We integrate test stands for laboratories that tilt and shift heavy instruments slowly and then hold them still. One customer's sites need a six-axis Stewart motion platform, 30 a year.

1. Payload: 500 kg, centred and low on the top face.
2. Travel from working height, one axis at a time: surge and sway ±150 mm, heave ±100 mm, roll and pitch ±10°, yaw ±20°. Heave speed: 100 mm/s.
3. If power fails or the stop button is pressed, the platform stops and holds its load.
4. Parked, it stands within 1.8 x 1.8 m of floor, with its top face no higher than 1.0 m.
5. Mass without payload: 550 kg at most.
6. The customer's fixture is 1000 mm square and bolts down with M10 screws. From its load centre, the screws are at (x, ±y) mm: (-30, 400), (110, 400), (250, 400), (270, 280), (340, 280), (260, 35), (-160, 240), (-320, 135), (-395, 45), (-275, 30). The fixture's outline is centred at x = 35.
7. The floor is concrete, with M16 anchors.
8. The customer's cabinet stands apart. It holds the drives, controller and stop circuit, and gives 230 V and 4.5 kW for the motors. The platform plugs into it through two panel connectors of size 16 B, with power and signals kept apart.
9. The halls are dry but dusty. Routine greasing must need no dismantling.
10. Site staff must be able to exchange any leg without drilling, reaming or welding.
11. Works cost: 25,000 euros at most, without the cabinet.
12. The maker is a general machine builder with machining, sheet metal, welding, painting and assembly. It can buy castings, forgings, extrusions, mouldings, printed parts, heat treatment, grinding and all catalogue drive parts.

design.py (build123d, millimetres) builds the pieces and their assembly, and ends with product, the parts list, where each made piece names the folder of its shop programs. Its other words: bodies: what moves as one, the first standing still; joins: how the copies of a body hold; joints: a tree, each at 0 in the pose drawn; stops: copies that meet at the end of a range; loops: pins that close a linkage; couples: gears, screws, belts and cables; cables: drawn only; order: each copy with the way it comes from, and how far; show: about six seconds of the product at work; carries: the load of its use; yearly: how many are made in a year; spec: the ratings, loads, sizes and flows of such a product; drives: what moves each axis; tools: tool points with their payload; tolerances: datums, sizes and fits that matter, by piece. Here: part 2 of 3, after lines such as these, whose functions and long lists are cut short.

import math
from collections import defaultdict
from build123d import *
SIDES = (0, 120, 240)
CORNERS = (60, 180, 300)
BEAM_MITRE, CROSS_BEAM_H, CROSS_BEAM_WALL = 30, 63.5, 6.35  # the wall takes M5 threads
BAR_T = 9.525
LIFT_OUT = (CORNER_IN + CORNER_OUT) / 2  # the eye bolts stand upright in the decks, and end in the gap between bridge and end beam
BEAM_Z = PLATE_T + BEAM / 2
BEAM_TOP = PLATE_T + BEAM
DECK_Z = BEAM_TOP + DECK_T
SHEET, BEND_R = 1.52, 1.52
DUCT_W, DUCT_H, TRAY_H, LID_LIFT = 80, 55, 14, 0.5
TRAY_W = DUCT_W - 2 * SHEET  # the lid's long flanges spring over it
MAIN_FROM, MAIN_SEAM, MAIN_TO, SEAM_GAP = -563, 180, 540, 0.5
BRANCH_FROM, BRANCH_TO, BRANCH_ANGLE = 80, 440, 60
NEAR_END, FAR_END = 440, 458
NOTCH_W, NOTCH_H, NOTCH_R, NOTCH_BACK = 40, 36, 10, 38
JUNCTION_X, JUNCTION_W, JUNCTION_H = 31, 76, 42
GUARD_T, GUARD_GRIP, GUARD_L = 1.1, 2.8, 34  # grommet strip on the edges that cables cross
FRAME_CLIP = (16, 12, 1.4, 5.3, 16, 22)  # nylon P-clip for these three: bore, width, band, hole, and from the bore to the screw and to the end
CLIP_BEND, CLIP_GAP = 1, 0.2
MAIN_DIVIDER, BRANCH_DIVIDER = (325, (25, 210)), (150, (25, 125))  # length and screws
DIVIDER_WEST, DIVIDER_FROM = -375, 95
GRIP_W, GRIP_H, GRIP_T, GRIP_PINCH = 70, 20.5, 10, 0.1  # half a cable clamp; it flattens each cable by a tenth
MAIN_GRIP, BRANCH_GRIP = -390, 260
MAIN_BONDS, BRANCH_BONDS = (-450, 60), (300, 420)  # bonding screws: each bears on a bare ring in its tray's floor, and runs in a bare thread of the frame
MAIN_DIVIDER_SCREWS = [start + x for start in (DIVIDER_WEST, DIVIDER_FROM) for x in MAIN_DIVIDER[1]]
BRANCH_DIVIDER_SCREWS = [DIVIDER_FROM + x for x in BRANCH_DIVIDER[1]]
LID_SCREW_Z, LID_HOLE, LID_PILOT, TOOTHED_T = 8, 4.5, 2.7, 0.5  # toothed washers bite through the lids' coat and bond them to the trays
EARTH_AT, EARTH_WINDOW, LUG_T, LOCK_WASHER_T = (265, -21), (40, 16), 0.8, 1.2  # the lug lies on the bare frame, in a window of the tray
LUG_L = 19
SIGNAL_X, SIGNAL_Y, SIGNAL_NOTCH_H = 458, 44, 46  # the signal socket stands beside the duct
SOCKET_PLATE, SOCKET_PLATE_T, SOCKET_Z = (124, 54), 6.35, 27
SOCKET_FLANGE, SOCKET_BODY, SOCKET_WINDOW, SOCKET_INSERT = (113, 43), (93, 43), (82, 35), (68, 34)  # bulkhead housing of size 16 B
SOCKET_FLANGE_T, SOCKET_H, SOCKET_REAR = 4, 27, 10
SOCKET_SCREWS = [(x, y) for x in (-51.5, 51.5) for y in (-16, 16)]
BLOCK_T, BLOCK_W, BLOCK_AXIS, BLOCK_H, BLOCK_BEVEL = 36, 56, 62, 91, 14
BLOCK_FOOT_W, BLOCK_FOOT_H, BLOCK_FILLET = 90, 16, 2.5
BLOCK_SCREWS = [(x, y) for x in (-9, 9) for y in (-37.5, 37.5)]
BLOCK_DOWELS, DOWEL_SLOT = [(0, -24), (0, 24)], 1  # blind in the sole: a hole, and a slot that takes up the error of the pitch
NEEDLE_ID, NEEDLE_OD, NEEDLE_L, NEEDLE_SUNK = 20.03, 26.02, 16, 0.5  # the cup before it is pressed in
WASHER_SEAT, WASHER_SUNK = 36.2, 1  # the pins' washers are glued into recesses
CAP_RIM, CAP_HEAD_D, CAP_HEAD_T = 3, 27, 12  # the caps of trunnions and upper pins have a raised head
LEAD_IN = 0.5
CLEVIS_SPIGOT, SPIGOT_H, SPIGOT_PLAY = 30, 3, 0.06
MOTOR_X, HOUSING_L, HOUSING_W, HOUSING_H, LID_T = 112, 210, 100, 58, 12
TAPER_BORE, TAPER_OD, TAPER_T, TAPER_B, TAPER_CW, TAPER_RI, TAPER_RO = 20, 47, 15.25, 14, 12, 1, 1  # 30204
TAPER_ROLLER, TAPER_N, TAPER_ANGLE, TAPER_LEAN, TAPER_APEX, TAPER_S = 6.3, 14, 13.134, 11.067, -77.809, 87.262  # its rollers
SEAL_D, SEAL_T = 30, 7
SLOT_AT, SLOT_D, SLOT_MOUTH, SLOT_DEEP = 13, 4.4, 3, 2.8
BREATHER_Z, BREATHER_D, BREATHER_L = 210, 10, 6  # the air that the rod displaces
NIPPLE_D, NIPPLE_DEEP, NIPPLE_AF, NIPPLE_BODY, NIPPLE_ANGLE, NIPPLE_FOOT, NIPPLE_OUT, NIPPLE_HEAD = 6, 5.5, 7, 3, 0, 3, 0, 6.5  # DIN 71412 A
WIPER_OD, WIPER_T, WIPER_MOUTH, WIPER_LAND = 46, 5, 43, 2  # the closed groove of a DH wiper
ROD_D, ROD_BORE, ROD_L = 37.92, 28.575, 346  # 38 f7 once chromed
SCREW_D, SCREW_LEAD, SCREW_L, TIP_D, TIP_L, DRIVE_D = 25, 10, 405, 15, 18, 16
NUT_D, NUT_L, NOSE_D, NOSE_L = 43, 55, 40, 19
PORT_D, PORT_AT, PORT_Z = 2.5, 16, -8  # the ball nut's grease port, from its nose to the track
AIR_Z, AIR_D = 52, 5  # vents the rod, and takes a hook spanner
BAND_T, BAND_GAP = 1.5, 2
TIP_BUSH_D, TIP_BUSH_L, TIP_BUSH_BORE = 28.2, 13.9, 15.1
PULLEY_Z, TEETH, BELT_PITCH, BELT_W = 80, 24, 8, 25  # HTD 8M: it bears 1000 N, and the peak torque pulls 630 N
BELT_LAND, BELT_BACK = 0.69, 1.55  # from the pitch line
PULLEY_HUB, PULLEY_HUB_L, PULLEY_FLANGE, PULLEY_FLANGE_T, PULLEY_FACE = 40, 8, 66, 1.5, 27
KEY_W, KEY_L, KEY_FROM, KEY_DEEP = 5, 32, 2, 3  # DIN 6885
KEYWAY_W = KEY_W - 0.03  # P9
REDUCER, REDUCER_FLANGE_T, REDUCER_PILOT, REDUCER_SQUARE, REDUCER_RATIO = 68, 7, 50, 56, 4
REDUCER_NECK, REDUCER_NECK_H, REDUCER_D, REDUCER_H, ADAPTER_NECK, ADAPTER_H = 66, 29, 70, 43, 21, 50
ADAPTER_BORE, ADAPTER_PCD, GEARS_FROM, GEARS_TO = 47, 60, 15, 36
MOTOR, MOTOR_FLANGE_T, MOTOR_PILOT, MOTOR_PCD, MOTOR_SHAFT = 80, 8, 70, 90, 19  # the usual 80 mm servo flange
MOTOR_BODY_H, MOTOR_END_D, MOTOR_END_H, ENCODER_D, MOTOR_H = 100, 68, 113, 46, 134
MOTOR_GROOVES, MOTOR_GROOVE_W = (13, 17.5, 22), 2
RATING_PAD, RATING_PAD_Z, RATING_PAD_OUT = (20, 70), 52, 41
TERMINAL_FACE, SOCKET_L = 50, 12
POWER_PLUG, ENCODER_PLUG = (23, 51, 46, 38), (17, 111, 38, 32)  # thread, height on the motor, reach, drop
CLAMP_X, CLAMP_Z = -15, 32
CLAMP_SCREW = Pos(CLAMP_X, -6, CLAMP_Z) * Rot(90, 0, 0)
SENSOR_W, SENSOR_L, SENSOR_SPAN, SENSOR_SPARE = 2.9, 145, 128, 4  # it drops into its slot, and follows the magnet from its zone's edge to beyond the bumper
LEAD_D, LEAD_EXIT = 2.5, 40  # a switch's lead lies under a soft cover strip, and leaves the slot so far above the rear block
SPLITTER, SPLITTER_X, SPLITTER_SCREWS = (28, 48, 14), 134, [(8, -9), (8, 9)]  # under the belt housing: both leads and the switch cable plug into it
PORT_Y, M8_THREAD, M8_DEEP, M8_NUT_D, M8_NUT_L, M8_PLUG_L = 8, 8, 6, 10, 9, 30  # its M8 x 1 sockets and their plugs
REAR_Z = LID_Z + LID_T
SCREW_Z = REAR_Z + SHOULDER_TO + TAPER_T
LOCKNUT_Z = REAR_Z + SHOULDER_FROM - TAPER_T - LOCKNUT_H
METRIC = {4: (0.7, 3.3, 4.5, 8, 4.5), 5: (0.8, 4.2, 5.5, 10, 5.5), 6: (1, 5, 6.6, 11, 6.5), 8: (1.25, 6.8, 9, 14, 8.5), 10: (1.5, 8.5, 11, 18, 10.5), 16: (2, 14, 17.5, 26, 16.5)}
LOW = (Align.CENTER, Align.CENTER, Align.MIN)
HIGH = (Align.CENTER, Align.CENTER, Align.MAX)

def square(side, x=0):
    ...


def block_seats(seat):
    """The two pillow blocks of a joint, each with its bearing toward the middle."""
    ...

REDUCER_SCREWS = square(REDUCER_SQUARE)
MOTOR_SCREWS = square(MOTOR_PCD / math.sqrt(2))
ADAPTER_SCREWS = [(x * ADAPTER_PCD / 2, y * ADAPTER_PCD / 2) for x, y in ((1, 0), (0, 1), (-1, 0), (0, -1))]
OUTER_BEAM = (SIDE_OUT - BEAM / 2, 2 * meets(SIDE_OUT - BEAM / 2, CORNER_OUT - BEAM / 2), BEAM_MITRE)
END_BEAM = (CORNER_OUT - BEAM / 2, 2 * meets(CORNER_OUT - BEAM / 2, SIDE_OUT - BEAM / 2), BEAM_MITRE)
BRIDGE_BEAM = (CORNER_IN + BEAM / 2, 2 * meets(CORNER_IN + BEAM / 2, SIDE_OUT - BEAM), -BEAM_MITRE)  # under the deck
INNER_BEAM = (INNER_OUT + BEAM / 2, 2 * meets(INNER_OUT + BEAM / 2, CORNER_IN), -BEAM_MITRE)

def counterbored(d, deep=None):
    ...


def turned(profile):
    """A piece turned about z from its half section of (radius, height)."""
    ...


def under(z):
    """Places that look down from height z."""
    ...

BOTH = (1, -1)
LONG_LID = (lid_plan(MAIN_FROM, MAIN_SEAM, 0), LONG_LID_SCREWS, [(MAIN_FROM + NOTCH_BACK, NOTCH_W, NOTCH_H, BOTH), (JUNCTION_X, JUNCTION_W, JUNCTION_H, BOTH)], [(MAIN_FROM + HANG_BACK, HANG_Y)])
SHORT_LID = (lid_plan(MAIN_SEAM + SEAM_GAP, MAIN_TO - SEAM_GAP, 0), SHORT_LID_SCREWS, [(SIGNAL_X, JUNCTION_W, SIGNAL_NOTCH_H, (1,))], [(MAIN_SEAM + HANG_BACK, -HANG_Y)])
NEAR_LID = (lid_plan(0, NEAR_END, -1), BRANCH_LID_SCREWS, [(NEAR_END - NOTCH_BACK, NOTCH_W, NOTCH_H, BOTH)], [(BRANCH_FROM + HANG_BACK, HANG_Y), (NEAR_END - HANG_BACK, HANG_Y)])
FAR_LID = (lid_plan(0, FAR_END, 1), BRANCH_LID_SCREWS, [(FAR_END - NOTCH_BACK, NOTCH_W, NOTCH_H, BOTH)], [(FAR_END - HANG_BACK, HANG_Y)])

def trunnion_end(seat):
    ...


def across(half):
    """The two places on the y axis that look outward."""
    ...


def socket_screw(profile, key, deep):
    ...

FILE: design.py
def make_eye_bolt():
    with BuildPart() as bolt:  # DIN 580 M16
        Cylinder(8, 27, align=HIGH)
        Cylinder(17.5, 5.4, align=LOW)
        with Locations((0, 0, 5.4)):
            Cone(17.15, 3.9, 6.6, align=LOW)
        with Locations(Pos(0, 0, 30.5) * Rot(90, 0, 0)):
            Torus(24.5, 7)
    return bolt.part


def make_needle_bearing():
    r, big = NEEDLE_ID / 2, NEEDLE_OD / 2
    end = [(big, 0.6), (big - 0.6, 0), (r + 0.6, 0), (r, 0.6), (r, 1.1), (r + 1, 1.6), (r + 1, 2.8), (r, 2.8)]  # cup, sealing lip, room for grease, needles
    return turned(end[::-1] + [(x, NEEDLE_L - z) for x, z in end])


def make_taper_outer_ring():
    slope = math.tan(math.radians(TAPER_ANGLE))
    with BuildPart() as ring:
        Cylinder(TAPER_OD / 2, TAPER_CW, align=(Align.CENTER, Align.CENTER, Align.MIN))
        fillet(ring.edges().filter_by(GeomType.CIRCLE).sort_by(Axis.Z)[0], TAPER_RO)
        Cone(0.04 - TAPER_APEX * slope, 0.04 + (TAPER_CW - TAPER_APEX) * slope, TAPER_CW, align=(Align.CENTER, Align.CENTER, Align.MIN), mode=Mode.SUBTRACT)
    return ring.part


def make_taper_inner_ring():
    half = math.radians(TAPER_ANGLE - TAPER_LEAN)  # the roller's own taper
    slope = math.tan(math.radians(TAPER_LEAN) - half)
    long = 0.68 * TAPER_B
    low, high = TAPER_T - 0.87 * TAPER_B, TAPER_T - 0.19 * TAPER_B  # the raceway lies between two ribs
    r_low, r_high = (low - TAPER_APEX) * slope + 0.05, (high - TAPER_APEX) * slope + 0.05
    cage = (TAPER_BORE + TAPER_OD) / 4 + 0.2 * TAPER_ROLLER
    flare = 0.41 * TAPER_B * math.tan(math.radians(TAPER_LEAN))
    with BuildPart() as ring:
        with Locations((0, 0, (low + high) / 2)):
            Cone(cage - flare, cage + flare, 0.82 * TAPER_B)
            Cone(cage - flare - 0.12 * TAPER_ROLLER, cage + flare - 0.12 * TAPER_ROLLER, 0.82 * TAPER_B, mode=Mode.SUBTRACT)
        with Locations(*[Rot(0, 0, 360 * k / TAPER_N) * Pos(0, 0, TAPER_APEX) * Rot(0, TAPER_LEAN, 0) * Pos(0, 0, TAPER_S) for k in range(TAPER_N)]):
            Cone((TAPER_S - long / 2) * math.tan(half), (TAPER_S + long / 2) * math.tan(half), long)
        with BuildSketch(Plane.XZ):
            Polygon((TAPER_BORE / 2, TAPER_T - TAPER_B), (r_low + 0.12 * TAPER_ROLLER, TAPER_T - TAPER_B), (r_low + 0.12 * TAPER_ROLLER, low), (r_low, low), (r_high, high),
                    (r_high + 0.35 * TAPER_ROLLER, high), (r_high + 0.35 * TAPER_ROLLER, TAPER_T), (TAPER_BORE / 2, TAPER_T), align=None)
        revolve(axis=Axis.Z)
        fillet(ring.edges().filter_by(GeomType.CIRCLE).group_by(Axis.Z)[-1].sort_by(SortBy.RADIUS)[0], TAPER_RI)
    return ring.part


def keyway(end):
    """Cuts the pulley's keyway toward +y into a shaft that ends at height end."""
    with BuildSketch(Plane.XZ.offset(KEY_DEEP - DRIVE_D / 2)) as slot:
        with Locations((0, end + KEY_FROM + KEY_L / 2)):
            SlotOverall(KEY_L, KEYWAY_W, rotation=90)
    extrude(slot.sketch, amount=-KEY_W, mode=Mode.SUBTRACT)


def make_key():
    with BuildPart() as key:
        with BuildSketch(Plane.XZ):
            SlotOverall(KEY_L, KEY_W, rotation=90)
        extrude(amount=-KEY_W)
    return key.part


THREAD_END, THREAD_L = LOCKNUT_Z - 1.75 - SCREW_Z, 13
SEAT_D = TAPER_BORE + 0.012  # k6


def make_ball_screw():
    end, groove = PULLEY_Z - SCREW_Z, SCREW_L + TIP_BUSH_L + 0.1
    with BuildPart() as screw:
        with BuildSketch(Plane.XZ):  # the right-hand ball track is left out
            Polygon((0, end), (DRIVE_D / 2 - LEAD_IN, end), (DRIVE_D / 2, end + LEAD_IN), (DRIVE_D / 2, THREAD_END), (TAPER_BORE / 2, THREAD_END),
                    (TAPER_BORE / 2, THREAD_END + THREAD_L), (SEAT_D / 2, THREAD_END + THREAD_L), (SEAT_D / 2, 0), (SCREW_D / 2, 0), (SCREW_D / 2, SCREW_L),
                    (TIP_D / 2, SCREW_L), (TIP_D / 2, groove), (7.15, groove), (7.15, groove + 1.1), (TIP_D / 2, groove + 1.1), (TIP_D / 2, SCREW_L + TIP_L), (0, SCREW_L + TIP_L), align=None)
        revolve(axis=Axis.Z)
        keyway(end)
    return screw.part


def make_ball_nut():
    r = SCREW_D / 2 + 0.05
    with BuildPart() as nut:
        with BuildSketch(Plane.XZ):
            Polygon((r, -NUT_L), (NUT_D / 2 - 0.8, -NUT_L), (NUT_D / 2, 0.8 - NUT_L), (NUT_D / 2, 0), (NOSE_D / 2, 0), (NOSE_D / 2, NOSE_L - 1), (NOSE_D / 2 - 1, NOSE_L), (r, NOSE_L), align=None)
        revolve(axis=Axis.Z)
        with Locations((0, -PORT_AT, NOSE_L)):
            Hole(PORT_D / 2, NOSE_L - PORT_Z + PORT_D)
        with Locations(Pos(0, 0, PORT_Z) * Rot(-90, 0, 0)):
            Hole(0.4 * PORT_D, PORT_AT)
        with Locations(Pos(NUT_D / 2, 0, 10 - NUT_L) * Rot(0, 90, 0)):  # for a hook spanner
            Hole(AIR_D / 2, 3)
    return nut.part


def make_circlip():
    with BuildPart() as clip:  # DIN 471 15 x 1
        with BuildSketch():
            with Locations((-0.5, 0)):
                Circle(9)
            with Locations((9, 0)):
                Rectangle(4, 8)
            Circle(7.15, mode=Mode.SUBTRACT)
            with Locations((9, 0)):
                Rectangle(6, 1.5, mode=Mode.SUBTRACT)
        extrude(amount=1)
    return clip.part


def slotted_nut(outer, thread, height):
    with BuildPart() as nut:
        Cylinder(outer / 2, height, align=LOW)
        chamfer(nut.edges().filter_by(GeomType.CIRCLE), 1)
        Hole(thread / 2)
        with PolarLocations(outer / 2, 4, start_angle=45):
            Box(4, outer / 8, height, align=LOW, mode=Mode.SUBTRACT)
    return nut.part


PITCH_R = TEETH * BELT_PITCH / (2 * math.pi)
PULLEY_L = PULLEY_HUB_L + 2 * PULLEY_FLANGE_T + PULLEY_FACE
KEY_TOP = DRIVE_D / 2 - KEY_DEEP + KEY_W
PULLEY_LOCKS, PULLEY_LOCK_L = ((0, KEY_TOP), (90, DRIVE_D / 2)), 10  # set screws on the key and on the shaft


def make_pulley():
    with BuildPart() as pulley:
        with BuildSketch(Plane.XY.offset(PULLEY_HUB_L + PULLEY_FLANGE_T)):
            Circle(PITCH_R - BELT_LAND)
            with PolarLocations(PITCH_R - BELT_LAND, TEETH, start_angle=180 / TEETH):
                Polygon((0.3, 3), (-2.2, 2.2), (-3.6, 0.9), (-3.6, -0.9), (-2.2, -2.2), (0.3, -3), align=None, mode=Mode.SUBTRACT)
        extrude(amount=PULLEY_FACE)
        with Locations((0, 0, PULLEY_HUB_L), (0, 0, PULLEY_L - PULLEY_FLANGE_T)):
            Cylinder(PULLEY_FLANGE / 2, PULLEY_FLANGE_T, align=LOW)
        Cylinder(PULLEY_HUB / 2, PULLEY_HUB_L, align=LOW)
        Hole(DRIVE_D / 2 + 0.01)
        Box(KEY_W, KEY_TOP + 0.3, PULLEY_L, align=(Align.CENTER, Align.MIN, Align.MIN), mode=Mode.SUBTRACT)
        with Locations(*[Rot(0, 0, turn) * Pos(0, PULLEY_HUB / 2, PULLEY_HUB_L / 2) * Rot(-90, 0, 0) for turn, _ in PULLEY_LOCKS]):
            Hole(5 / 2, PULLEY_HUB / 2)
    return pulley.part


def belt_point(s, h):
    """The point s along the belt, clockwise from the top of the screw's pulley, and h outside the pitch line."""
    half = MOTOR_X + math.pi * PITCH_R
    way, s = (1, s) if s < half else (-1, s - half)
    turn = max(s - MOTOR_X, 0) / PITCH_R
    return MOTOR_X / 2 + way * (min(s, MOTOR_X) - MOTOR_X / 2 + (PITCH_R + h) * math.sin(turn)), way * (PITCH_R + h) * math.cos(turn)


def make_belt():
    tooth = [(u, -BELT_LAND - deep) for u, deep in ((-2.8, 0), (-2.1, 2.1), (-0.8, 3.35), (0.8, 3.35), (2.1, 2.1), (2.8, 0))]
    with BuildPart() as belt:
        with BuildSketch():
            with Locations((MOTOR_X / 2, 0)):
                SlotCenterToCenter(MOTOR_X, 2 * (PITCH_R + BELT_BACK))
            Polygon(*[belt_point((k + 0.5) * BELT_PITCH + u, h) for k in range(TEETH + 2 * MOTOR_X // BELT_PITCH) for u, h in tooth][::-1], align=None, mode=Mode.SUBTRACT)
        extrude(amount=BELT_W / 2, both=True)
    return belt.part


def make_reducer_housing():
    with BuildPart() as housing:
        with BuildSketch():
            RectangleRounded(REDUCER, REDUCER, 5)
        extrude(amount=REDUCER_FLANGE_T)
        Cylinder(REDUCER_PILOT / 2, 5, align=HIGH)
        Cylinder(REDUCER_NECK / 2, REDUCER_NECK_H, align=LOW)
        with Locations((0, 0, REDUCER_NECK_H)):
            Cylinder(REDUCER_D / 2, REDUCER_H - REDUCER_NECK_H, align=LOW)
        with Locations((0, 0, REDUCER_H)):
            Cylinder((ADAPTER_BORE - SPIGOT_PLAY) / 2, SPIGOT_H, align=LOW)
        chamfer(housing.faces().sort_by(Axis.Z)[-1].edges(), LEAD_IN)
        with Locations((0, 0, REDUCER_H + SPIGOT_H)):
            CounterBoreHole(10.03, 17.03, REDUCER_H + SPIGOT_H - GEARS_TO)
        with Locations((0, 0, GEARS_FROM)):
            Cylinder(26, GEARS_TO - GEARS_FROM, align=LOW, mode=Mode.SUBTRACT)
        with Locations(*[(x, y, REDUCER_H) for x, y in ADAPTER_SCREWS]):
            Hole(4 / 2, 12)
        with Locations(*REDUCER_SCREWS):
            Hole(METRIC[5][2] / 2)
    return housing.part


def make_reducer_adapter():
    with BuildPart() as adapter:
        Cylinder(REDUCER_D / 2, ADAPTER_NECK, align=LOW)
        with BuildSketch(Plane.XY.offset(ADAPTER_NECK)):
            RectangleRounded(MOTOR, MOTOR, 3)
        extrude(amount=ADAPTER_H - ADAPTER_NECK)
        with Locations((0, 0, ADAPTER_H)):
            CounterBoreHole(ADAPTER_BORE / 2, MOTOR_PILOT / 2 + 0.02, 4)
        with Locations(*[(x, y, ADAPTER_H) for x, y in MOTOR_SCREWS]):
            Hole(5 / 2, 20)
        with Locations(*[(x, y, ADAPTER_H) for x, y in ADAPTER_SCREWS]):
            counterbored(4, ADAPTER_H - ADAPTER_NECK)
        with Locations(Rot(0, 0, 20) * Pos(0, REDUCER_D / 2, ADAPTER_NECK - 4) * Rot(-90, 0, 0)):  # vent
            Hole(2, REDUCER_D / 2)
        with Locations(Pos(CLAMP_X, -MOTOR / 2, CLAMP_Z) * Rot(90, 0, 0)):  # the way to the clamp screw
            Hole(4.6, MOTOR / 2)
    return adapter.part


def make_reducer_output():
    end = PULLEY_Z - REAR_Z
    with BuildPart() as shaft:
        with BuildSketch(Plane.XZ):  # shaft and planet carrier
            Polygon((0, end), (DRIVE_D / 2 - LEAD_IN, end), (DRIVE_D / 2, end + LEAD_IN), (DRIVE_D / 2, end + PULLEY_L), (10, end + PULLEY_L), (10, GEARS_FROM + 0.1), (25, GEARS_FROM + 0.1), (25, GEARS_TO - 0.1), (7, GEARS_TO - 0.1), (7, 24), (0, 24), align=None)
        revolve(axis=Axis.Z)
        keyway(end)
    return shaft.part


def make_reducer_input():
    top, bore, collar = ADAPTER_H - 8, 12, GEARS_TO - REDUCER_H + 0.1
    with BuildPart() as hub:
        with BuildSketch(Plane.XZ):  # sun gear and clamp collar
            Polygon((0, -18.9), (6.5, -18.9), (6.5, collar), (17, collar), (17, CLAMP_Z - 9), (21, CLAMP_Z - 9), (21, top), (MOTOR_SHAFT / 2, top), (MOTOR_SHAFT / 2, bore), (0, bore), align=None)
        revolve(axis=Axis.Z)
        with Locations((0, 0, bore)):
            Box(25, 1.5, top, align=(Align.MAX, Align.CENTER, Align.MIN), mode=Mode.SUBTRACT)
        with Locations(CLAMP_SCREW):
            Cylinder(4.5, 20, align=LOW, mode=Mode.SUBTRACT)
            Hole(METRIC[5][2] / 2, 6)
            Hole(5 / 2, 25)
    return hub.part


def make_motor():
    with BuildPart() as motor:
        with BuildSketch():  # ribbed stator housing, its corners recessed for the screws
            Rectangle(MOTOR - 3, MOTOR - 3)
            with Locations(*square(MOTOR)):
                RectangleRounded(28, 28, 5, mode=Mode.SUBTRACT)
            Circle(MOTOR / 2 - 0.2)
            with PolarLocations(MOTOR / 2, 4):
                with Locations(*[(0, s * y) for y in MOTOR_GROOVES for s in BOTH]):
                    Rectangle(9, MOTOR_GROOVE_W, mode=Mode.SUBTRACT)
        extrude(amount=MOTOR_BODY_H)
        with BuildSketch(Plane.YZ):  # pads for the rating plate
            with Locations((0, RATING_PAD_Z)):
                RectangleRounded(*RATING_PAD, 2)
        extrude(amount=RATING_PAD_OUT, both=True)
        with BuildSketch():
            RectangleRounded(MOTOR, MOTOR, 3)
        extrude(amount=MOTOR_FLANGE_T)
        Cylinder(MOTOR_PILOT / 2, 3, align=HIGH)
        Cylinder(MOTOR_END_D / 2, MOTOR_END_H, align=LOW)  # brake
        Cylinder(ENCODER_D / 2, MOTOR_H, align=LOW)  # encoder
        fillet([e for e in motor.edges().filter_by(GeomType.CIRCLE) if e.center().Z > MOTOR_BODY_H + 1 and (e.radius > ENCODER_D / 2 + 1 or e.center().Z > MOTOR_H - 1)], 3)
        with BuildSketch(Plane.XZ.offset(-TERMINAL_FACE)):  # terminal box
            with Locations((0, 79)):
                RectangleRounded(40, 92, 5)
        extrude(amount=TERMINAL_FACE - 15)
        for thread, z, _, _ in (POWER_PLUG, ENCODER_PLUG):
            with Locations(Pos(0, TERMINAL_FACE, z) * Rot(-90, 0, 0)):
                Cylinder(thread / 2, SOCKET_L, align=LOW)
        with Locations(*MOTOR_SCREWS):
            Hole(3)
        with Locations((0, 0, MOTOR_BODY_H)):
            Cylinder(MOTOR_SHAFT / 2 + 0.03, MOTOR_BODY_H + 3, align=HIGH, mode=Mode.SUBTRACT)
        with Locations((0, 0, 18)):
            Cylinder(22.5, 64, align=LOW, mode=Mode.SUBTRACT)
    return motor.part


def make_motor_rotor():
    r = MOTOR_SHAFT / 2
    return turned([(0, -35), (r - LEAD_IN, -35), (r, LEAD_IN - 35), (r, 18.1), (22, 18.1), (22, 81.9), (r, 81.9), (r, MOTOR_BODY_H - 1), (0, MOTOR_BODY_H - 1)])


def elbow_plug(thread, _, reach, drop):
    """Screws onto its socket along z; the cable leaves toward -y."""
    with BuildPart() as plug:
        Cylinder(thread / 2 + 2.5, SOCKET_L + 4, align=LOW)
        Cylinder(thread / 2 - 1, reach, align=LOW)
        with Locations((0, 0, reach)):
            Box(thread, thread, thread)
        chamfer(plug.faces().sort_by(Axis.Z)[-1].edges().sort_by(Axis.Y)[-1], thread / 3)
        with Locations(Pos(0, 0, reach) * Rot(90, 0, 0)):
            Cylinder(thread / 2 - 2, drop, align=LOW)
        with Locations(Pos(0, 4 - drop, reach) * Rot(90, 0, 0)):
            Cylinder(thread / 2, 12, align=HIGH)
        with Locations(*under(0)([(0, 0)])):
            Hole(thread / 2, SOCKET_L)
    return plug.part


def make_grease_nipple():
    lean = math.radians(NIPPLE_ANGLE)
    along = (math.sin(lean), 0, math.cos(lean))
    with BuildPart() as nipple:
        Cylinder(NIPPLE_D / 2, NIPPLE_DEEP, align=(Align.CENTER, Align.CENTER, Align.MAX))
        chamfer(nipple.edges().group_by(Axis.Z)[0], 0.6)
        with BuildSketch():
            RegularPolygon(NIPPLE_AF / 2, 6, major_radius=False, rotation=30)  # a flat faces +x
        extrude(amount=NIPPLE_BODY)
        with BuildSketch(Plane(origin=(0, 0, NIPPLE_FOOT), x_dir=(along[2], 0, -along[0]), z_dir=(0, -1, 0))):  # half the head
            f = NIPPLE_OUT
            Polygon((0, 0), (3, 0), (3, f), (2.45, f + 1.4), (2.45, f + 2.8), (NIPPLE_HEAD / 2, f + 3.8), (NIPPLE_HEAD / 2, f + 4.9), (1.6, f + 7.5), (0, f + 7.5), align=None)
        revolve(axis=Axis((0, 0, NIPPLE_FOOT), along))
        with Locations(Plane(origin=(0, 0, NIPPLE_FOOT), x_dir=(along[2], 0, -along[0]), z_dir=along).offset(NIPPLE_OUT + 7.5)):
            Cylinder(1, 1, mode=Mode.SUBTRACT)
            with Locations((0, 0, -0.9)):
                Sphere(0.9)  # the ball that closes it
        with Locations((0, 0, -NIPPLE_DEEP)):
            Cylinder(1.25, NIPPLE_DEEP + NIPPLE_FOOT, align=(Align.CENTER, Align.CENTER, Align.MIN), mode=Mode.SUBTRACT)
    return nipple.part


def make_limit_sensor():
    with BuildPart() as sensor:
        with BuildSketch():  # its cam, which turns under the slot's lips, is left out
            with Locations((0, (SLOT_DEEP - SLOT_D / 2) / 2)):
                SlotOverall(SLOT_DEEP + SLOT_D / 2, SENSOR_W, rotation=90)
        extrude(amount=SENSOR_L / 2, both=True)
    return sensor.part


def slot_cover(length):
    """A soft strip about the slot's centre, with the barrel's face toward +y. It snaps under the lips and holds the lead on the slot's floor."""
    with BuildPart() as strip:
        with BuildSketch():
            Circle(SLOT_D / 2)
            Rectangle(SLOT_MOUTH, SLOT_DEEP, align=(Align.CENTER, Align.MIN))
            with Locations((0, LEAD_D - SLOT_D / 2)):
                Rectangle(2 * SLOT_D, SLOT_D, align=(Align.CENTER, Align.MAX), mode=Mode.SUBTRACT)
        extrude(amount=length)
    return strip.part


def p_clip(bore, width, band, hole, screw, end):
    """Drawn closed on z = 0, round cables that run along y."""
    r, b = (bore + band) / 2, CLIP_BEND + band / 2  # to the middle of the band: the loop, and the upper leg's bend
    axis, upper = r + band / 2, 1.5 * band + CLIP_GAP
    fall = math.degrees(math.asin((axis - upper - b) / (r + b)))
    bend = (r + b) * math.cos(math.radians(fall))
    with BuildPart() as clip:
        with BuildLine(Plane.XZ) as path:
            Line((end, band / 2), (0, band / 2))
            CenterArc((0, axis), r, -90, -270 - fall)
            CenterArc((bend, upper + b), b, 180 - fall, 90 + fall)
            Line((bend, upper), (end, upper))
        with BuildSketch(Plane(origin=(end, 0, band / 2), x_dir=(0, 1, 0), z_dir=(-1, 0, 0))):
            Rectangle(width, band)
        sweep(path=path.line)
        with Locations((screw, 0)):
            Cylinder(hole / 2, 10, mode=Mode.SUBTRACT)
        fillet(clip.edges().filter_by(Axis.Z).group_by(Axis.X)[-1], 0.4 * width)
    return clip.part


SPLITTER_PORTS = [*[Pos(-SPLITTER[0] / 2, s * PORT_Y) * Rot(0, -90, 0) for s in BOTH], across(SPLITTER[1] / 2)[1]]  # rear switch, front switch, cable


def make_splitter():
    with BuildPart() as splitter:
        Box(*SPLITTER)
        fillet(splitter.edges().filter_by(Axis.Z), 3)
        with Locations(*SPLITTER_PORTS):
            Hole(M8_THREAD / 2, M8_DEEP + 1)
        with Locations(*SPLITTER_SCREWS):
            Hole(METRIC[4][2] / 2)
    return splitter.part


def make_m8_plug():
    """Thread, coupling nut and moulded grip; the cable leaves along z."""
    r, nut = M8_THREAD / 2, M8_NUT_D / 2
    return turned([(0, -M8_DEEP), (r - LEAD_IN, -M8_DEEP), (r, LEAD_IN - M8_DEEP), (r, 0), (nut, 0), (nut, M8_NUT_L), (nut - LEAD_IN, M8_NUT_L), (nut - LEAD_IN, 2 * M8_NUT_L), (r - LEAD_IN, M8_PLUG_L), (0, M8_PLUG_L)])


def make_breather():
    r = BREATHER_D / 2
    return socket_screw([(0, -BREATHER_L), (r - LEAD_IN, -BREATHER_L), (r, LEAD_IN - BREATHER_L), (r, 0), (0, 0)], 5, 3)


def make_shaft_seal():
    r, h, w = DRIVE_D / 2, (SEAL_D - DRIVE_D) / 2, SEAL_T  # h is the room between shaft and housing
    ring = [(0.93, 0), (1, 0.1), (1, 0.9), (0.93, 1), (0.76, 1), (0.72, 0.95), (0.72, 0.28)]
    lip = [(0.3, 0.28), (0.25, 0.42), (0.3, 0.56), (0.3, 0.76), (0.36, 0.8), (0.36, 0.88), (0.3, 0.95), (0.23, 0.95), (0, 0.72), (0.205, 0.28), (0.22, 0)]
    with BuildPart() as seal:
        with BuildSketch(Plane.XZ):
            with BuildLine():
                Polyline(*[(r + a * h, b * w) for a, b in ring], *[(r + a * w, b * w) for a, b in lip], close=True)
            make_face()
            with Locations((r + 0.34 * w, 0.66 * w)):
                Circle(0.07 * w)  # the garter spring
        revolve(axis=Axis.Z)
    return seal.part


def make_rod_wiper():
    r = ROD_D / 2
    return turned([(r + 0.4, 0), (WIPER_OD / 2, 0), (WIPER_OD / 2, WIPER_T), (r + 2, WIPER_T), (r + 0.8, WIPER_T + 1.5), (r, WIPER_T + 1.5), (r, WIPER_T - 1)])


def band(bore, width):
    """A strip wrapped into its groove, with a gap between its ends."""
    with BuildPart() as strip:
        Cylinder(bore / 2 + BAND_T, width, align=LOW)
        Hole(bore / 2)
        Box(BAND_GAP, bore, width, align=(Align.CENTER, Align.MIN, Align.MIN), mode=Mode.SUBTRACT)
    return strip.part


def make_notch_guard():
    with BuildPart() as guard:
        for grow, thick, mode in ((GUARD_GRIP, SHEET + 2 * GUARD_T, Mode.ADD), (GUARD_GRIP, SHEET, Mode.SUBTRACT), (0, SHEET, Mode.ADD), (-GUARD_T, SHEET + 2 * GUARD_T, Mode.SUBTRACT)):
            with BuildSketch(Plane.XZ):
                RectangleRounded(NOTCH_W + 2 * grow, 2 * (NOTCH_H + grow), NOTCH_R + grow)
            extrude(amount=thick / 2, both=True, mode=mode)
        split(bisect_by=Plane.XY.offset(TRAY_H + 1))
    return guard.part


def make_edge_guard():
    with BuildPart() as guard:
        with Locations((0, 0, GUARD_T)):
            Box(GUARD_L, SHEET + 2 * GUARD_T, GUARD_T + GUARD_GRIP, align=HIGH)
        Box(GUARD_L, SHEET, GUARD_GRIP, align=HIGH, mode=Mode.SUBTRACT)
    return guard.part


def make_base_socket():
    with BuildPart() as socket:
        with BuildSketch():
            RectangleRounded(*SOCKET_FLANGE, 4)
        extrude(amount=SOCKET_FLANGE_T)
        with BuildSketch():
            RectangleRounded(*SOCKET_BODY, 4)
        extrude(amount=SOCKET_H)
        Box(*SOCKET_INSERT, SOCKET_REAR, align=HIGH)
        with BuildSketch(Plane.XY.offset(SOCKET_H)):  # keyed by one cut corner
            Polygon((-30, -14), (30, -14), (30, 8), (24, 14), (-30, 14), align=None)
        extrude(amount=-14, mode=Mode.SUBTRACT)
        with Locations(*SOCKET_SCREWS):
            Hole(METRIC[4][2] / 2)
    return socket.part


def make_lock_washer():
    with BuildPart() as washer:  # DIN 127 B M5, pressed flat
        Cylinder(4.6, LOCK_WASHER_T, align=LOW)
        Hole(2.55)
        with Locations(Pos(4.6, 0, LOCK_WASHER_T / 2) * Rot(30, 0, 0)):
            Box(4.6, 0.3, 4 * LOCK_WASHER_T, mode=Mode.SUBTRACT)
    return washer.part


def make_earth_lug():
    with BuildPart() as lug:
        with BuildSketch():
            Circle(5)
            with Locations((8, 0)):
                Rectangle(12, 4)
            Circle(2.65, mode=Mode.SUBTRACT)
        extrude(amount=LUG_T)
        with Locations((9, 0, 0)):
            Box(LUG_L - 9, 5, 5, align=(Align.MIN, Align.CENTER, Align.MIN))
    return lug.part


# ================================================================ where each copy goes, and in what order
places, bodies = defaultdict(list), defaultdict(list, base=[])
joins, joints, loops, couples, stops, drives, cables = [], [], [], [], [], [], []
groups = []
X, Y, Z = Vector(1, 0, 0), Vector(0, 1, 0), Vector(0, 0, 1)
WORLD, FLIP = Location(), Rot(180, 0, 0)


def copy(piece, body, at):
    places[piece].append(at)
    bodies[body].append(f"{piece}-{len(places[piece])}")
    return bodies[body][-1]


def copies(piece, body, frame, points, z=0, turn=Location()):
    return [copy(piece, body, frame * Pos(x, y, z) * turn) for x, y in points]


def point(frame, *p):
    return [round(v, 4) for v in (frame * Pos(*p)).position]


def way(frame, direction):
    return [round(v, 7) for v in (frame * Pos(direction)).position - frame.position]


def put(what, frame=None, direction=Z, travel=40, **more):
    step = {"put": [what] if isinstance(what, str) else list(what), **more}
    return {**step, "from": way(frame, direction), "travel": travel} if frame else step


def routed(what, *moves):
    return put(what, path=list(moves))


def group(name, *steps):
    groups.append({"group": name, "steps": list(steps)})
    return "@" + name


def join(kind, one, *others):
    joins.extend([one, other, kind] for other in others)


def along(angle, beam_row):
    return Rot(0, 0, angle) * Pos(beam_row[0], 0, BEAM_Z) * Rot(0, 0, -90)

def build_frame():
    """The welded base: MIG fillets and flare grooves. The decks are faced and tapped after welding, and masked under the blocks for painting."""
    feet = [copy("Foot plate", "base", Rot(0, 0, c)) for c in CORNERS]
    outer = [copy("Outer beam", "base", along(s, OUTER_BEAM)) for s in SIDES]
    ends = [copy("End beam", "base", along(c, END_BEAM)) for c in CORNERS]
    bridges = [copy("Bridge beam", "base", along(c, BRIDGE_BEAM)) for c in CORNERS]
    inner = [copy("Inner beam", "base", along(s, INNER_BEAM)) for s in SIDES]
    decks = [copy("Deck plate", "base", Rot(0, 0, c) * Pos(0, 0, BEAM_TOP)) for c in CORNERS]
    cross = copy("Cross beam", "base", Pos(0, 0, BEAM_TOP - CROSS_BEAM_H / 2))
    bars = [copy("Tray bar", "base", Rot(0, 0, hand * BRANCH_ANGLE) * Pos(0, 0, BEAM_TOP - BAR_T / 2) * Rot(90 - 90 * hand, 0, 0)) for hand in (1, -1)]
    sockets = {"Base socket": Pos(MAIN_TO, 0, BEAM_TOP) * Rot(0, 0, 90) * Rot(90, 0, 0), "Signal socket": Pos(SIGNAL_X, SIGNAL_Y, BEAM_TOP) * Rot(0, 0, 180) * Rot(90, 0, 0)}
    plates = [copy("Socket plate", "base", at) for at in sockets.values()]
    steps = [put(feet), put(outer, WORLD, Z, 120), put(ends, WORLD, Z, 120), put(bridges, WORLD, Z, 120), put(cross, WORLD, Z, 120), put(inner, WORLD, Z, 120), put(bars, WORLD, Z, 60), put(decks, WORLD), put(plates, WORLD)]
    for k in range(3):
        beside = outer[k], outer[(k + 1) % 3]
        join("weld", ends[k], *beside)
        join("weld", bridges[k], *beside, inner[k], inner[(k + 1) % 3])
        for sheet in feet[k], decks[k]:
            join("weld", sheet, ends[k], bridges[k], *beside)
    join("weld", cross, bridges[1], inner[0], *bars)
    join("weld", bars[0], bridges[0])
    join("weld", bars[1], bridges[2])
    join("weld", outer[0], *plates)
    join("weld", inner[0], plates[1])
    steps += [put(copy("Eye bolt", "base", Rot(0, 0, corner) * Pos(LIFT_OUT, 0, DECK_Z) * Rot(0, 0, 90)), WORLD) for corner in CORNERS]

    floor = Pos(0, 0, BEAM_TOP)
    branches = [Rot(0, 0, hand * BRANCH_ANGLE) * floor for hand in (1, -1)]
    trays = [copy("Main tray", "base", floor), *[copy("Branch tray", "base", at) for at in branches]]
    steps.append(put(trays, WORLD))
    lowered = lambda what, aside, *last: routed(what, *last, [0, 0, DUCT_H + 10], [0, aside, 10], [1200, 0, 0])  # in between two legs
    strips = lambda middle, sides: [(middle + s * (GUARD_L + 1) / 2, side) for s in BOTH for side in sides]
    entry = lambda end: [(math.copysign(abs(end) - NOTCH_BACK, end), side) for side in BOTH]
    ducts = zip(trays, (floor, *branches), [(MAIN_GRIP, MAIN_DIVIDER_SCREWS, MAIN_BONDS), *2 * [(BRANCH_GRIP, BRANCH_DIVIDER_SCREWS, BRANCH_BONDS)]], (0, 180, 180),
                (entry(MAIN_FROM) + strips(JUNCTION_X, BOTH) + strips(SIGNAL_X, (1,)), entry(FAR_END), entry(NEAR_END)), (0, -200, 200))
    dividers = copies("Main divider", "base", floor, [(DIVIDER_WEST, 0), (DIVIDER_FROM, 0)], SHEET)
    dividers += [copy("Branch divider", "base", at * Pos(DIVIDER_FROM + BRANCH_DIVIDER[0], 0, SHEET) * Rot(0, 0, 180)) for at in branches]
    steps.append(put(dividers, WORLD, Z, 60))
    closing = []
    for channel_, at, (grip, screws, bonds), turn, crossings, aside in ducts:
        guards = copies("Edge guard", "base", at, [(x, side * (TRAY_W - SHEET) / 2) for x, side in crossings], TRAY_H)
        join("glue", channel_, *guards)
        parting = at * Pos(grip, 0, ENTRY_Z) * Rot(0, 0, 90 + turn)
        steps.append(put([*guards, *copies("Tray screw", "base", at, [(x, 0) for x in screws], 2 * SHEET), copy("Cable clamp", "base", parting * Rot(90, 0, 0))], WORLD, Z, 60))
        steps.append(put(copies("Bonding screw", "base", at, [(x, 0) for x in bonds], SHEET), WORLD))
        closing += [lowered(copy("Cable clamp", "base", parting * Rot(-90, 0, 0)), aside), lowered(copy("Cable clamp screw", "base", parting * Pos(0, 0, GRIP_H)), aside)]
    for corner in CORNERS:
        for hand in BOTH:
            at = Rot(0, 0, corner) * floor * Pos(LOOP_X, hand * LOOP_END) * Rot(0, 0, 180)
            fixing = at * Pos(FRAME_CLIP[4], 0, 2 * FRAME_CLIP[2] + CLIP_GAP)
            closing += [routed(copy(name, "base", place), [0, 0, DUCT_H + 15], [-v for v in point(place, 0, 0, 0)[:2]] + [0], [1200, 0, 0]) for name, place in (("Frame clip", at), ("Frame clip screw", fixing))]
    earth = floor * Pos(*EARTH_AT)
    steps += [put(copy(name, "base", earth * Pos(0, 0, z)), WORLD) for name, z in (("Earth lug", 0), ("Earth lock washer", LUG_T), ("Earth screw", LUG_T + LOCK_WASHER_T))]
    for name, at in sockets.items():
        face = at * Pos(0, SOCKET_Z, SOCKET_PLATE_T)
        steps += [put(copy(name, "base", face), face), put(copies("Socket screw", "base", face, SOCKET_SCREWS, SOCKET_FLANGE_T), face)]
    lead = [point(earth, LUG_L, 0, 3), point(earth, 3 * LUG_L, 0, 4), point(floor, SOCKET_BACK, 2 - SOCKET_INSERT[0] / 2, 13)]
    cables.append({"d": 3, "finish": "green plastic", "through": [["base", p, [1, 0, 0]] for p in lead]})
    for name, at, (_, screws, notches, _), aside in (("Long lid", floor, LONG_LID, 0), ("Short lid", floor, SHORT_LID, 0), ("Far lid", branches[0], FAR_LID, -200), ("Near lid", branches[1], NEAR_LID, 200)):
        lid = copy(name, "base", at)
        guards = copies("Notch guard", "base", at, [(x, s * (DUCT_W - SHEET) / 2) for x, width, _, sides in notches if width == NOTCH_W for s in sides])
        join("glue", lid, *guards)
        closing.append(lowered(group(name.lower(), put(lid), put(guards, WORLD, -Z)) if guards else lid, aside))
        for side in across(DUCT_W / 2):
            fixings = [copy("Duct screw", "base", at * Pos(x, 0, LID_SCREW_Z) * side) for x in screws]
            closing.append(lowered(fixings, aside, way(at * side, 12 * Z)))
    return steps, closing, decks


def needle(body, mouth, housing):
    """A needle bearing pressed into the bore whose mouth looks along z."""
    bearing = copy("Needle bearing", body, mouth * Pos(0, 0, -NEEDLE_SUNK - NEEDLE_L))
    join("press", bearing, housing)
    return put(bearing, mouth, Z, 20)


def free_pivot(member, body, at, width):
    """The two needle bearings of a cross or rod eye, and the washers that are glued into its recesses."""
    floors = [at * floor for floor in across(width / 2 - WASHER_SUNK)]
    washers = [copy("Thrust washer", body, floor) for floor in floors]
    join("glue", member, *washers)
    return [*[needle(body, floor, member) for floor in floors], *[put(washer, floor, Z, 10) for washer, floor in zip(washers, floors)]]


def capped(body, face, cap="Raised cap", high=CAP_HEAD_T):
    return [put(copy(cap, body, face), face, Z, 14), put(copy("Cap screw, thread lock", body, face * Pos(0, 0, high)), face, Z, 26)]


def fixed_pivot(name, pieces, body, member_at, seat, half, ground, ground_at, plate, *dowel_head):
    """Two blocks on the trunnions of a cross or gimbal. Gives the steps that slide them on, press in their dowels and screw them down.

    Plates and blocks come off the machines with their dowel holes finished. A joint lifts off its dowels once its screws are out."""
    fitting, dowelling, fastening = [], [], []
    for k, (block_at, turn) in enumerate(zip(block_seats(seat), (90, -90)), 1):
        at, end = ground_at * Pos(0, 0, -BLOCK_AXIS) * block_at, member_at * Rot(0, turn, 0)
        block = copy(pieces[0], ground, at)
        fitted = group(f"{name} block {k}", put(block), needle(ground, at * Pos(-BLOCK_T / 2, 0, BLOCK_AXIS) * Rot(0, -90, 0), block))
        fitting += [put(copy("Thrust washer", body, end * Pos(0, 0, half)), end, Z, 45), put(fitted, end, Z, 45), *capped(body, end * Pos(0, 0, trunnion_end(seat)))]
        dowels = copies(pieces[2], ground, at, BLOCK_DOWELS, *dowel_head)
        join("press", plate, *dowels)
        dowelling.append(put(dowels, WORLD, Z, 45))
        fastening.append(routed(copies(pieces[1], ground, at, BLOCK_SCREWS, BLOCK_FOOT_H), way(at, 40 * Z), way(at, 120 * X)))
    return fitting, dowelling, fastening
